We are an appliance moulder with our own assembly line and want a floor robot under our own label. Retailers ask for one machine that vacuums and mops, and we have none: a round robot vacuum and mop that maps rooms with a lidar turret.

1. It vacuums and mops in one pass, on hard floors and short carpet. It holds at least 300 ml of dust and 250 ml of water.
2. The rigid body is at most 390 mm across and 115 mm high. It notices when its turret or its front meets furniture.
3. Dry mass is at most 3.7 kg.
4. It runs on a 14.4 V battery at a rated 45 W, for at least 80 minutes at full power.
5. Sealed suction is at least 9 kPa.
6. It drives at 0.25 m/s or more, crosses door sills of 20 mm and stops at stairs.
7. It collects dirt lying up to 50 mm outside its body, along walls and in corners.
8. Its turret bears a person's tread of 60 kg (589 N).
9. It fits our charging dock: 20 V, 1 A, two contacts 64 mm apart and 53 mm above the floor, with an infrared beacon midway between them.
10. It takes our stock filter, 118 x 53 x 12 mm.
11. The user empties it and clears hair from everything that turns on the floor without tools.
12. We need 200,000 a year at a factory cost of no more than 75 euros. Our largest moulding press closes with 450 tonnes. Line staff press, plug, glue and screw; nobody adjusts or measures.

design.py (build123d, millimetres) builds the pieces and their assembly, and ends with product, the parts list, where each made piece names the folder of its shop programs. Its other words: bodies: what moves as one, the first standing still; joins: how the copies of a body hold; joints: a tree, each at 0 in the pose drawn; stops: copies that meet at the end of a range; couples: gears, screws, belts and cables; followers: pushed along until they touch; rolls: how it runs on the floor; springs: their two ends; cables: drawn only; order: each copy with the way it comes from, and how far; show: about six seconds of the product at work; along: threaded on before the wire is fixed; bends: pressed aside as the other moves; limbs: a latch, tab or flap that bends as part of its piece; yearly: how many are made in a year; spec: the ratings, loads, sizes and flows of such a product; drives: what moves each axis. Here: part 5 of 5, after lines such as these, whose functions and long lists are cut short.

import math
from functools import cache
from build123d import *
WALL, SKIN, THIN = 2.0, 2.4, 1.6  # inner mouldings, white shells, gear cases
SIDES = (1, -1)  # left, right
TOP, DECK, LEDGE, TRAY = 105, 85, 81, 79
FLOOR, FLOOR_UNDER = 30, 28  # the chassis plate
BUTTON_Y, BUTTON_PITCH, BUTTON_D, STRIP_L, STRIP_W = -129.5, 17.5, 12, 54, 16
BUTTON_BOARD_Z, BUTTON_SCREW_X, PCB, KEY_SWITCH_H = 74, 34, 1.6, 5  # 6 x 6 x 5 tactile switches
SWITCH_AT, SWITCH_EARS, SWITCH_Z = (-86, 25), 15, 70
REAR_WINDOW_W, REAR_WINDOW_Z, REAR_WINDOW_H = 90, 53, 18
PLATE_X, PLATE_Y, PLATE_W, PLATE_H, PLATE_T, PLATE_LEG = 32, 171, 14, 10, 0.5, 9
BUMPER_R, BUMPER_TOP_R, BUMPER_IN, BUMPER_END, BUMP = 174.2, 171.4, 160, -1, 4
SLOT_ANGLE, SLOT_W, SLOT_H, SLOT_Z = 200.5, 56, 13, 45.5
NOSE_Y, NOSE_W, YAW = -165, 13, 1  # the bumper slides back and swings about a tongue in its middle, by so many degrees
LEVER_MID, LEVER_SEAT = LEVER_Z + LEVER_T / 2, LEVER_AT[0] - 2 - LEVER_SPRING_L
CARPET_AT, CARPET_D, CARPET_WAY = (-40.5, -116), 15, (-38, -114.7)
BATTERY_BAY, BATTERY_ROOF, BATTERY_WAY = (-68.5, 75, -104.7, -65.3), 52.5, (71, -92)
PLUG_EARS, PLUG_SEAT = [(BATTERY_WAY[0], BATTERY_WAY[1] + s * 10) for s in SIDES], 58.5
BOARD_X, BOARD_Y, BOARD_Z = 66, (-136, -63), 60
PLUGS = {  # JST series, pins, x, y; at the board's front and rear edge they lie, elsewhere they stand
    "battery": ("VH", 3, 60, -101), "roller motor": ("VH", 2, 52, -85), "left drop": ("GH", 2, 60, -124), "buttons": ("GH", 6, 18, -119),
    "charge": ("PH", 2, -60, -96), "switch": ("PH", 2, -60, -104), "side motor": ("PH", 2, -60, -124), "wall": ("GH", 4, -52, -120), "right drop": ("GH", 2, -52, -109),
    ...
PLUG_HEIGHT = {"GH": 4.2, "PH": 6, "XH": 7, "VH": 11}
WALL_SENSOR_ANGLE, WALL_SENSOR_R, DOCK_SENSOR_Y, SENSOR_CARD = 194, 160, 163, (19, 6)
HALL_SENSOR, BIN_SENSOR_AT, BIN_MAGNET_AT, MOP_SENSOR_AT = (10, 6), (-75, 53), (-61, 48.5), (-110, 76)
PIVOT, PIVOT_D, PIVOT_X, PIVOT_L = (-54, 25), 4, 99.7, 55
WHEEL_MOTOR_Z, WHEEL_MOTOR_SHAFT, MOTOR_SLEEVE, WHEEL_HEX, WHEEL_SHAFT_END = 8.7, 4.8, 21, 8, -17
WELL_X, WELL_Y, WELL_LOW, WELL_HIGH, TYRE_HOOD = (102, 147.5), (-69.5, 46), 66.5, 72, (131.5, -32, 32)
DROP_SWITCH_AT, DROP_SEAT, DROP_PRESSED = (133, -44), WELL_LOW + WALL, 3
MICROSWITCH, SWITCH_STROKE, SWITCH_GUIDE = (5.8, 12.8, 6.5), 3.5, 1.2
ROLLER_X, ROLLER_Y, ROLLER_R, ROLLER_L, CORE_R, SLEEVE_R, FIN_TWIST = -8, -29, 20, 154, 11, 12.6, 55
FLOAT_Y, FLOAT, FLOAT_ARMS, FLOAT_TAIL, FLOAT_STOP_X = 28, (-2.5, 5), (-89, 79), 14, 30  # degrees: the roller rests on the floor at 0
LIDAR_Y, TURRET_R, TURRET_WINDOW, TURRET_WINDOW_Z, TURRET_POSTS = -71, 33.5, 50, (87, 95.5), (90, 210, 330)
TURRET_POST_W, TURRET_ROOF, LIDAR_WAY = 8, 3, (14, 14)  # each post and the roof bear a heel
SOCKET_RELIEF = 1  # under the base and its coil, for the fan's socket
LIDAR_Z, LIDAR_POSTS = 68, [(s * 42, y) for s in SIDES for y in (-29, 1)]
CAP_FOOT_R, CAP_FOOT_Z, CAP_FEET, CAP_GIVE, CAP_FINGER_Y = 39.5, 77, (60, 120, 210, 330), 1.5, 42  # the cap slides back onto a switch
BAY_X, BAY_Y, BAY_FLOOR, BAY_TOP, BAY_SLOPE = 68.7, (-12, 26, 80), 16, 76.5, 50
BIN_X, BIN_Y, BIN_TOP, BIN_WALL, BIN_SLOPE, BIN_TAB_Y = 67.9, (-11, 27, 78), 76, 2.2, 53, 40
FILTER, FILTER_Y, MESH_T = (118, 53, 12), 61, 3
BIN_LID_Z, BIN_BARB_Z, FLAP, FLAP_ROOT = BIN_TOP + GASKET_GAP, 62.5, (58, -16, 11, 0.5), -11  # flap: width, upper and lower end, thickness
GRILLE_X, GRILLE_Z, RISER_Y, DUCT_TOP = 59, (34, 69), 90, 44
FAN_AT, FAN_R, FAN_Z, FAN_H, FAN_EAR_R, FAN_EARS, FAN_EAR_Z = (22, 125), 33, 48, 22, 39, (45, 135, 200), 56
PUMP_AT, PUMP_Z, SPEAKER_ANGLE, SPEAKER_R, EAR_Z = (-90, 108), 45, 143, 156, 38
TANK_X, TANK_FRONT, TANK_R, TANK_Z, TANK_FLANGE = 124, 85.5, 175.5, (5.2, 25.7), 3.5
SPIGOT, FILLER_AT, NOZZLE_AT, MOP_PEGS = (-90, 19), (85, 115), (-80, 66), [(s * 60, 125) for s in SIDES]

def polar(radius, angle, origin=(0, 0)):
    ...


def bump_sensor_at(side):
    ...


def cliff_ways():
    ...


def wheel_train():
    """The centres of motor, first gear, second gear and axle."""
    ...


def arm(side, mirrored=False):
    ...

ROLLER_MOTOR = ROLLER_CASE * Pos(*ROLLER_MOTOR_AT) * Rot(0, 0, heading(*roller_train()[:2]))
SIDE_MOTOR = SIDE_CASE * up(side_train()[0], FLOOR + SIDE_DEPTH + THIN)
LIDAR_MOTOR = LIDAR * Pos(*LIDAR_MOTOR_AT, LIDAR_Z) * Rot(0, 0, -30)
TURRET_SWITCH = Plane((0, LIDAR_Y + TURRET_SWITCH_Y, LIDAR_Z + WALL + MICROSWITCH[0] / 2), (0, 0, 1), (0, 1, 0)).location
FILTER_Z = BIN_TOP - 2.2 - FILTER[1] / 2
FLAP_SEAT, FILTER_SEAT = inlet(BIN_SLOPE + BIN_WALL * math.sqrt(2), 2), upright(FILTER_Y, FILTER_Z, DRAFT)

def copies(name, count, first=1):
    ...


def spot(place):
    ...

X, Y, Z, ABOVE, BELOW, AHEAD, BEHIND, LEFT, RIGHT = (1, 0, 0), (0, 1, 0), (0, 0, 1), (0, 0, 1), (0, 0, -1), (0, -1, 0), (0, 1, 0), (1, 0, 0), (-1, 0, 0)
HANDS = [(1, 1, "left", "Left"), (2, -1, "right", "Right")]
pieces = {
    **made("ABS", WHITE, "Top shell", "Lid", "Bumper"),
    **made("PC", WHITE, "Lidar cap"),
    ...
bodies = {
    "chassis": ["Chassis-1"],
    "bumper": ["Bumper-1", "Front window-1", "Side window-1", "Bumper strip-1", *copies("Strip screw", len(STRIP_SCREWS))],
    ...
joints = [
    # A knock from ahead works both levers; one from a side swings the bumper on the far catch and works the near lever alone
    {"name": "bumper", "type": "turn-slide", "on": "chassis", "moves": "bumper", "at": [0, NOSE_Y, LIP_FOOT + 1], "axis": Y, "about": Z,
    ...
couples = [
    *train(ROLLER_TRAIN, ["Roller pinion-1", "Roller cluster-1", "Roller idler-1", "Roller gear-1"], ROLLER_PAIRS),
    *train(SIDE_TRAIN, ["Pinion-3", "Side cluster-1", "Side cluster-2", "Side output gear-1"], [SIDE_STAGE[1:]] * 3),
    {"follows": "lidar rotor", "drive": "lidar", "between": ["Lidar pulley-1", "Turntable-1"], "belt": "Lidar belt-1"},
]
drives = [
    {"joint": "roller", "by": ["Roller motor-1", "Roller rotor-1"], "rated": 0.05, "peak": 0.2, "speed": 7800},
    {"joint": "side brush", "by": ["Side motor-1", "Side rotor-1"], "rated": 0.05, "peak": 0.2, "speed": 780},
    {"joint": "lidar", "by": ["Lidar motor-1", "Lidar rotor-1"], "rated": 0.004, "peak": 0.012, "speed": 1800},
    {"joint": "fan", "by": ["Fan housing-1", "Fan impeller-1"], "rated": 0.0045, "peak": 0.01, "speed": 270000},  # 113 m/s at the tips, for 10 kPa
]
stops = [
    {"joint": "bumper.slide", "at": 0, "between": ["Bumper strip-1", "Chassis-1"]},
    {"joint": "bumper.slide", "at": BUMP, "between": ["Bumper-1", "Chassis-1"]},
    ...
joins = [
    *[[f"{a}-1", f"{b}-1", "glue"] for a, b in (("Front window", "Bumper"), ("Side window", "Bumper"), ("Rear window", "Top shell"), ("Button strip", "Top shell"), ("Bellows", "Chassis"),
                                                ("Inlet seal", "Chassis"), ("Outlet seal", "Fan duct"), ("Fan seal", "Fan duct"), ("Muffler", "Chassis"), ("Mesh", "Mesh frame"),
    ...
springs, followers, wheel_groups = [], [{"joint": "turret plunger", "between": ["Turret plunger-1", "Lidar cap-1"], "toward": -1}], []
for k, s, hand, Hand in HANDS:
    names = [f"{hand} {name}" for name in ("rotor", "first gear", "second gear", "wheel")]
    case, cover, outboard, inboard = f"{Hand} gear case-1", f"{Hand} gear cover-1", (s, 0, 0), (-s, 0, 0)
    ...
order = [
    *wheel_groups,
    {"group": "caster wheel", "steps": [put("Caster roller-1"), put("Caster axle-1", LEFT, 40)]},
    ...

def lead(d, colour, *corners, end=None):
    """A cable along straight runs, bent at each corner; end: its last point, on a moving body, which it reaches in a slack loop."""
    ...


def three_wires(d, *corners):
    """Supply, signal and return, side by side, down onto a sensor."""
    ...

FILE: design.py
def standing(name, z, along=0):
    """Out of an upright socket, up to the height z."""
    series, _, x, y = PLUGS[name]
    return (x, y + along, BOARD_Z + PCB + PLUG_HEIGHT[series]), (x, y + along, z)


def lying(name, y, along=0):
    """Out of a socket at the board's edge, as far as y."""
    _, _, x, edge = PLUGS[name]
    return (x + along, edge, LANE_Z), (x + along, y, LANE_Z)


def onto(at, z, start):
    """From the height start down to a terminal at z."""
    return (*at, start), (*at, z)


def to_rear(name, k, along=0):
    """The k-th lane of the harness: across behind the lidar's motor, then along the right side of the bin's bay."""
    x, y = -96 + 4.4 * k, -32 + 3 * k
    return *lying(name, y, along), (x, y, LANE_Z), (x, 70, LANE_Z)


def terminal(place, radius, length, side):
    return tuple((place * Pos(0, side * (radius - 4), -length - 2.5)).position)


LANE_Z, POLES = BOARD_Z + PCB + 2.4, ((1, "red"), (-1, "black"))

# Rails
#   VIN    20 V 1 A from the dock, through the charging plates, a 2 A fuse and a diode, to the charger chip: 1 A, then 16.8 V +-1 %, with a trickle for a flat pack.
#          It runs on the dock's power alone and feeds the pack ahead of the power switch, through a second 2 A fuse; the controller reads dock and charging
#   VBAT   14.4 V, 7.2 A peak, from the pack (protection and thermistor inside), on a JST VH (10 A), through a 10 A fuse at the socket and a 12 A transistor, whose gate the power switch pulls
#   +5V    3 A from VBAT by the step-down converter U2;  +3V3  0.8 A from +5V by the regulator U3
# Loads: driver or input, socket and cable; the cores of most sensors are drawn as one lead
#   wheel motors    VBAT, 0.7 A peak each, bridges U4 and U5; Hall encoders on +3V3 to timer inputs; "wheel" (PH, 2 A), a flat pair for the motor and a flat 4-core
#   roller motor    VBAT, 3 A peak, bridge U6; "roller motor" (VH, 10 A), two wires.  side motor  VBAT, 0.3 A peak, bridge U7; "side motor" (PH), two wires
#                   The controller reads both shunts and stops a jammed brush within half a second
#   blower motor    VBAT, 2.3 A on a flat pack, its own driver, PWM and tacho to the controller; "fan" (XH, 3 A), 4-core
#   lidar motor     +5V, 0.2 A, low-side switch; "lidar motor" (ZH, 1 A), two wires.  lidar head  +5V by a high-side switch and the rotary transformer, serial data and tooth pulses back; "lidar" (SH, 1 A)
#   pump            +5V, 0.2 A, low-side switch; "pump" (ZH, 1 A).  speaker  amplifier U8 on +5V; "speaker" (PH).  No 5 V socket takes the plug of a lead with another pin-out
#   cliff (4), wall, obstacle, carpet and dock sensors, bump sensors (2), drop switches (2), turret switch, buttons: +3V3, controller inputs; a socket and a lead each
#   bin and mop Hall switches: +3V3, controller inputs; "presence", three wires each
#   The power switch cuts VBAT and so all drives; a dropped wheel or a cliff stops them through the controller
# The top shell's three leads (switch, charge, buttons) lie loose, long enough to lift it by 100, and plug in clear of the lidar's base
cables = [
    *[lead(d, colour, *standing("battery", 79, 3.96 * k), *onto((BATTERY_WAY[0] + 1.5, BATTERY_WAY[1] + 3.5 * k), PLUG_SEAT + WALL, 79)) for d, colour, k in ((1.8, "red", -1), (1, "white", 0), (1.8, "black", 1))],
    *[lead(0.9, "red", *standing("switch", 71, s), (-78 + s, -100, 64), (-78 + s, -40, 57), (-78 + s, 46 + s, 57), (SWITCH_AT[0] - s, 46 + s, 57),
           *onto((SWITCH_AT[0] - s, SWITCH_AT[1] - 5 * s), SWITCH_Z - 4, 57)) for s in SIDES],
    *[lead(1.1, colour, *standing("side motor", 75, s), *onto(terminal(SIDE_MOTOR, 12.2, 19, -s)[:2], terminal(SIDE_MOTOR, 12.2, 19, -s)[2], 75)) for s, colour in POLES],
    *[lead(1.5, colour, *standing("roller motor", 78, 1.98 * s), (46 + s, -60, 78), *onto((35 + s, -42), 68, 78),
           end=["brush float", list(terminal(ROLLER_MOTOR, 13.85, 38, s)), list(X)]) for s, colour in POLES],
    *[lead(0.7, colour, *lying("turret", -32, 0.6 * s), (26 + s, -24, TURRET_SWITCH.position.Z + s), *[(x, y, TURRET_SWITCH.position.Z + s) for x, y in (
        (20, BAY_Y[0] - 4), (0, BAY_Y[0] - 4), (0, TURRET_SWITCH.position.Y + MICROSWITCH[2]))]) for s, colour in POLES],
    *three_wires(0.6, *to_rear("presence", 3.5, 1)[:3], (-80.6, 36, LANE_Z), *onto(BIN_SENSOR_AT, FLOOR + 3, 58)),
    *three_wires(0.6, *to_rear("presence", 2.8, -1)[:3], (-83.7, 54, LANE_Z), (-86, 70, 57), *onto(MOP_SENSOR_AT, FLOOR + 3, 57)),
    *[lead(1, colour, *lying("lidar motor", y, 0.75 * s), (PLUGS["lidar motor"][2] + 0.75 * s, y, 53.6), (*terminal(LIDAR_MOTOR, 12.2, 12.3, s)[:2], 53.6)) for (s, colour), y in zip(POLES, (-42, -56))],
    lead(1.2, "black", *lying("lidar", -48), (LIDAR_WAY[0] + 1, -48, LANE_Z), *onto((LIDAR_WAY[0] + 1, LIDAR_Y + LIDAR_WAY[1] + 1), LIDAR_Z + WALL, LANE_Z)),
    *[lead(0.6, colour, (LIDAR_WAY[0] + s / 2, LIDAR_Y + LIDAR_WAY[1] - s / 2, LIDAR_Z + WALL), *[(x + s / 2, LIDAR_Y + y - s / 2, LIDAR_Z - 0.32) for x, y in (LIDAR_WAY, (0, LIDAR_WAY[1]))],
           *onto((s / 2, LIDAR_Y + 4), LIDAR_Z + SOCKET_RELIEF, LIDAR_Z - 0.32)) for s, colour in POLES],
    *[lead(1, colour, *to_rear("speaker", s / 5, s), *[(*polar(SPEAKER_R - r, SPEAKER_ANGLE - s), 56) for r in (22, 6)]) for s, colour in POLES],
    *[lead(1, colour, *to_rear("pump", 1 + s / 5, 0.75 * s), *onto((PUMP_AT[0] + s, PUMP_AT[1] + 21), PUMP_Z + 7.7, LANE_Z)) for s, colour in POLES],
    *[lead(1.3, colour, *standing("charge", 72.5, s), (-74 + s, -88, 71), (-74 + s, 70, 71), (-92 + s, 110, 70), (-60, 140 - 2 * s, 70), (-36, 157 - 3 * s, 70 + 2 * s), *onto((s * (PLATE_X - PLATE_W / 2 + 0.25), PLATE_Y - PLATE_LEG + 1.2), REAR_WINDOW_Z + 2.5, 70 + 2 * s)) for s, colour in POLES],
    lead(1.6, "black", *to_rear("dock", 4.3), (-70, 112, LANE_Z), *onto((-5, DOCK_SENSOR_Y), REAR_WINDOW_Z + 6, LANE_Z + 2)),
    lead(2.4, "black", *to_rear("fan", 5.1), (-68, 98, LANE_Z), (-36, FAN_AT[1], FAN_Z + FAN_H + 3), (FAN_AT[0] - 20.7, FAN_AT[1], FAN_Z + FAN_H + 3)),
    *[lead(0.8, colour, *standing("buttons", 68.6, s / 2), *[(x + a * s / 2, y + b * s / 2, 68.6) for x, y, a, b in ((44, -119, 1, 1), (44, -134, 1, -1), (-42, -134, -1, -1), (-42, -114, -1, 1))],
           *[(s / 2, y, BUTTON_BOARD_Z - 2) for y in (-114 + s / 2, BUTTON_Y + 7.5)]) for s, colour in POLES],
    lead(1.2, "black", *lying("obstacle", -140.5), (8, -140.5, 50), (8, -145, 50)),
    lead(1.2, "black", *lying("carpet", -141), (PLUGS["carpet"][2], -141, 55), (-20, -112, 55), *onto(CARPET_WAY, FLOOR_UNDER, 55)),
    lead(1.6, "black", *standing("wall", 79), (-100, -96, 76), (-146, -72, 72), *onto(polar(WALL_SENSOR_R, WALL_SENSOR_ANGLE), SLOT_Z + 6, 70)),
    # Water, in silicone tube that is pushed over the pump's nipples: tank floor to spigot, socket to pump, pump to the drip rail's nozzle
    lead(3.8, "white", (SPIGOT[0], TANK_FRONT - 1, SPIGOT[1]), (SPIGOT[0], TANK_FRONT + 10, SPIGOT[1]), (SPIGOT[0], TANK_FRONT + 32, TANK_Z[0] + BIN_WALL + 1.9)),
    lead(3.2, "white", (SPIGOT[0], TANK_FRONT - 11, SPIGOT[1]), (SPIGOT[0], 59, SPIGOT[1]), (PUMP_AT[0] - 3, 59, PUMP_Z - 4), (PUMP_AT[0] - 3, PUMP_AT[1] - 24, PUMP_Z - 4)),
    lead(3.2, "white", (PUMP_AT[0] + 4, PUMP_AT[1] - 24, PUMP_Z + 4), *onto(NOZZLE_AT, FLOOR, PUMP_Z + 4)),
]
for (_, s, hand, _), front, side in zip(HANDS, cliff_ways()[2:0:-1], cliff_ways()[::-3]):
    encoder = arm(s) * Pos(wheel_train()[0][0] + 9.6, -4.5 * s, WHEEL_MOTOR_Z - 33.2)
    cables += [
        *[lead(1.2, colour, *standing(f"{hand} wheel", 76 - p, 2 * p), *[(s * x, -67, 76 - p) for x in (78, 96)], *onto((s * (WELL_X[0] + 2.4), PIVOT[0] - 4 - p), 40 - 2 * p, 76 - p),
               end=[f"{hand} arm", spot(Pos(0, p) * encoder), list(Z)]) for p, colour in ((0.8, "red"), (-0.8, "white"))],
        *[lead(0.9, colour, *standing(f"{hand} drop", 80.5, 0.6 * p), (s * 104, 0.6 * p - 88, 78), *[(s * (DROP_SWITCH_AT[0] - p), y, 73.5) for y in (-72, DROP_SWITCH_AT[1] - MICROSWITCH[1] / 2)]) for p, colour in POLES],
        lead(1.6, "black", *standing(f"{hand} side cliff", 73), (s * 104, -93, 73), (s * 146, -69, 75), *onto(side, FLOOR_UNDER, 75)),
        lead(1.6, "black", *lying(f"{hand} front cliff", -143), *onto(front, FLOOR_UNDER, LANE_Z)),
        lead(1.4, "black", *lying(f"{hand} bump", -143), (s * 55, -143, 52), *onto(bump_sensor_at(s), LEVER_MID + 4.5, 52)),
    ]
product = {
    "name": "Robot vacuum and mop with lidar",
    "yearly": 200000,
    "pieces": pieces, "bodies": bodies, "joins": joins, "joints": joints, "couples": couples, "stops": stops, "followers": followers,
    "springs": springs, "drives": drives, "cables": cables, "order": order,
    "bends": [["Bellows-1", "Brush housing-1"], *[[soft, "Comb-1"] for soft in ("Roller sleeve-1", *copies("Bristle row", 2))],
              *[[tuft, other] for tuft in copies("Bristle tuft", 3) for other in ("Roller sleeve-1", *copies("Bristle row", 2))]],
    "limbs": [{"name": "flap", "of": "Inlet flap-1", "box": [[-FLAP[0], FLAP_ROOT, -1], [FLAP[0], FLAP[2] + 1, 1]], "at": spot(FLAP_SEAT * Pos(0, FLAP_ROOT, FLAP[3])), "axis": list(X), "range": [0, 45]}],
    "rolls": {"along": AHEAD, "wheels": [["left wheel", "Tyre-1"], ["right wheel", "Tyre-2"], ["caster roller", "Caster roller-1"]]},
    "show": [
        {"move": {"lidar": 720, "fan": 1440, "flap": 45, "side brush": 180, "roller": 360}, "seconds": 1, "steady": True},
        {"move": {"roll": 300, "lidar": 2160, "fan": 4320, "side brush": 1080, "roller": 2520}, "seconds": 2.5, "steady": True},
        {"move": {"bumper.slide": BUMP, "turret": CAP_GIVE, "lidar": 2340, "side brush": 1200}, "seconds": 0.4},
        {"move": {"bumper.slide": BUMP / 2, "bumper.turn": YAW, "turret": 0, "brush float": FLOAT[1], "lidar": 2520, "side brush": 1320}, "seconds": 0.4},
        {"move": {"roll": 150, "bumper.slide": 0, "bumper.turn": 0, "brush float": 0, "lidar": 2880, "fan": 5760, "side brush": 1440, "roller": 3600}, "seconds": 1.2},
        {"move": {"lid": 110, "flap": 0}, "seconds": 0.7},
        {"move": {"bin": 80}, "seconds": 0.7},
    ],
    "spec": {"size": [353, 350, TOP], "grams": 3300, "volts": 14.4, "watts": 45,
             "loads": [{"on": "Lidar cap-1", "newtons": 589, "way": list(BELOW)}],  # trodden on with 60 kg
             "flows": [{"of": "air", "in": [ROLLER_X, -4, 25], "out": [0, FILTER_Y - 10, FILTER_Z], "open": {"flap": 45}, "bore": 10},  # throat to mesh
                       {"of": "air", "in": [0, RISER_Y - 4, FILTER_Z], "out": [FAN_AT[0], FAN_AT[1], DUCT_TOP + 1], "bore": 6}]},  # filter to blower
}
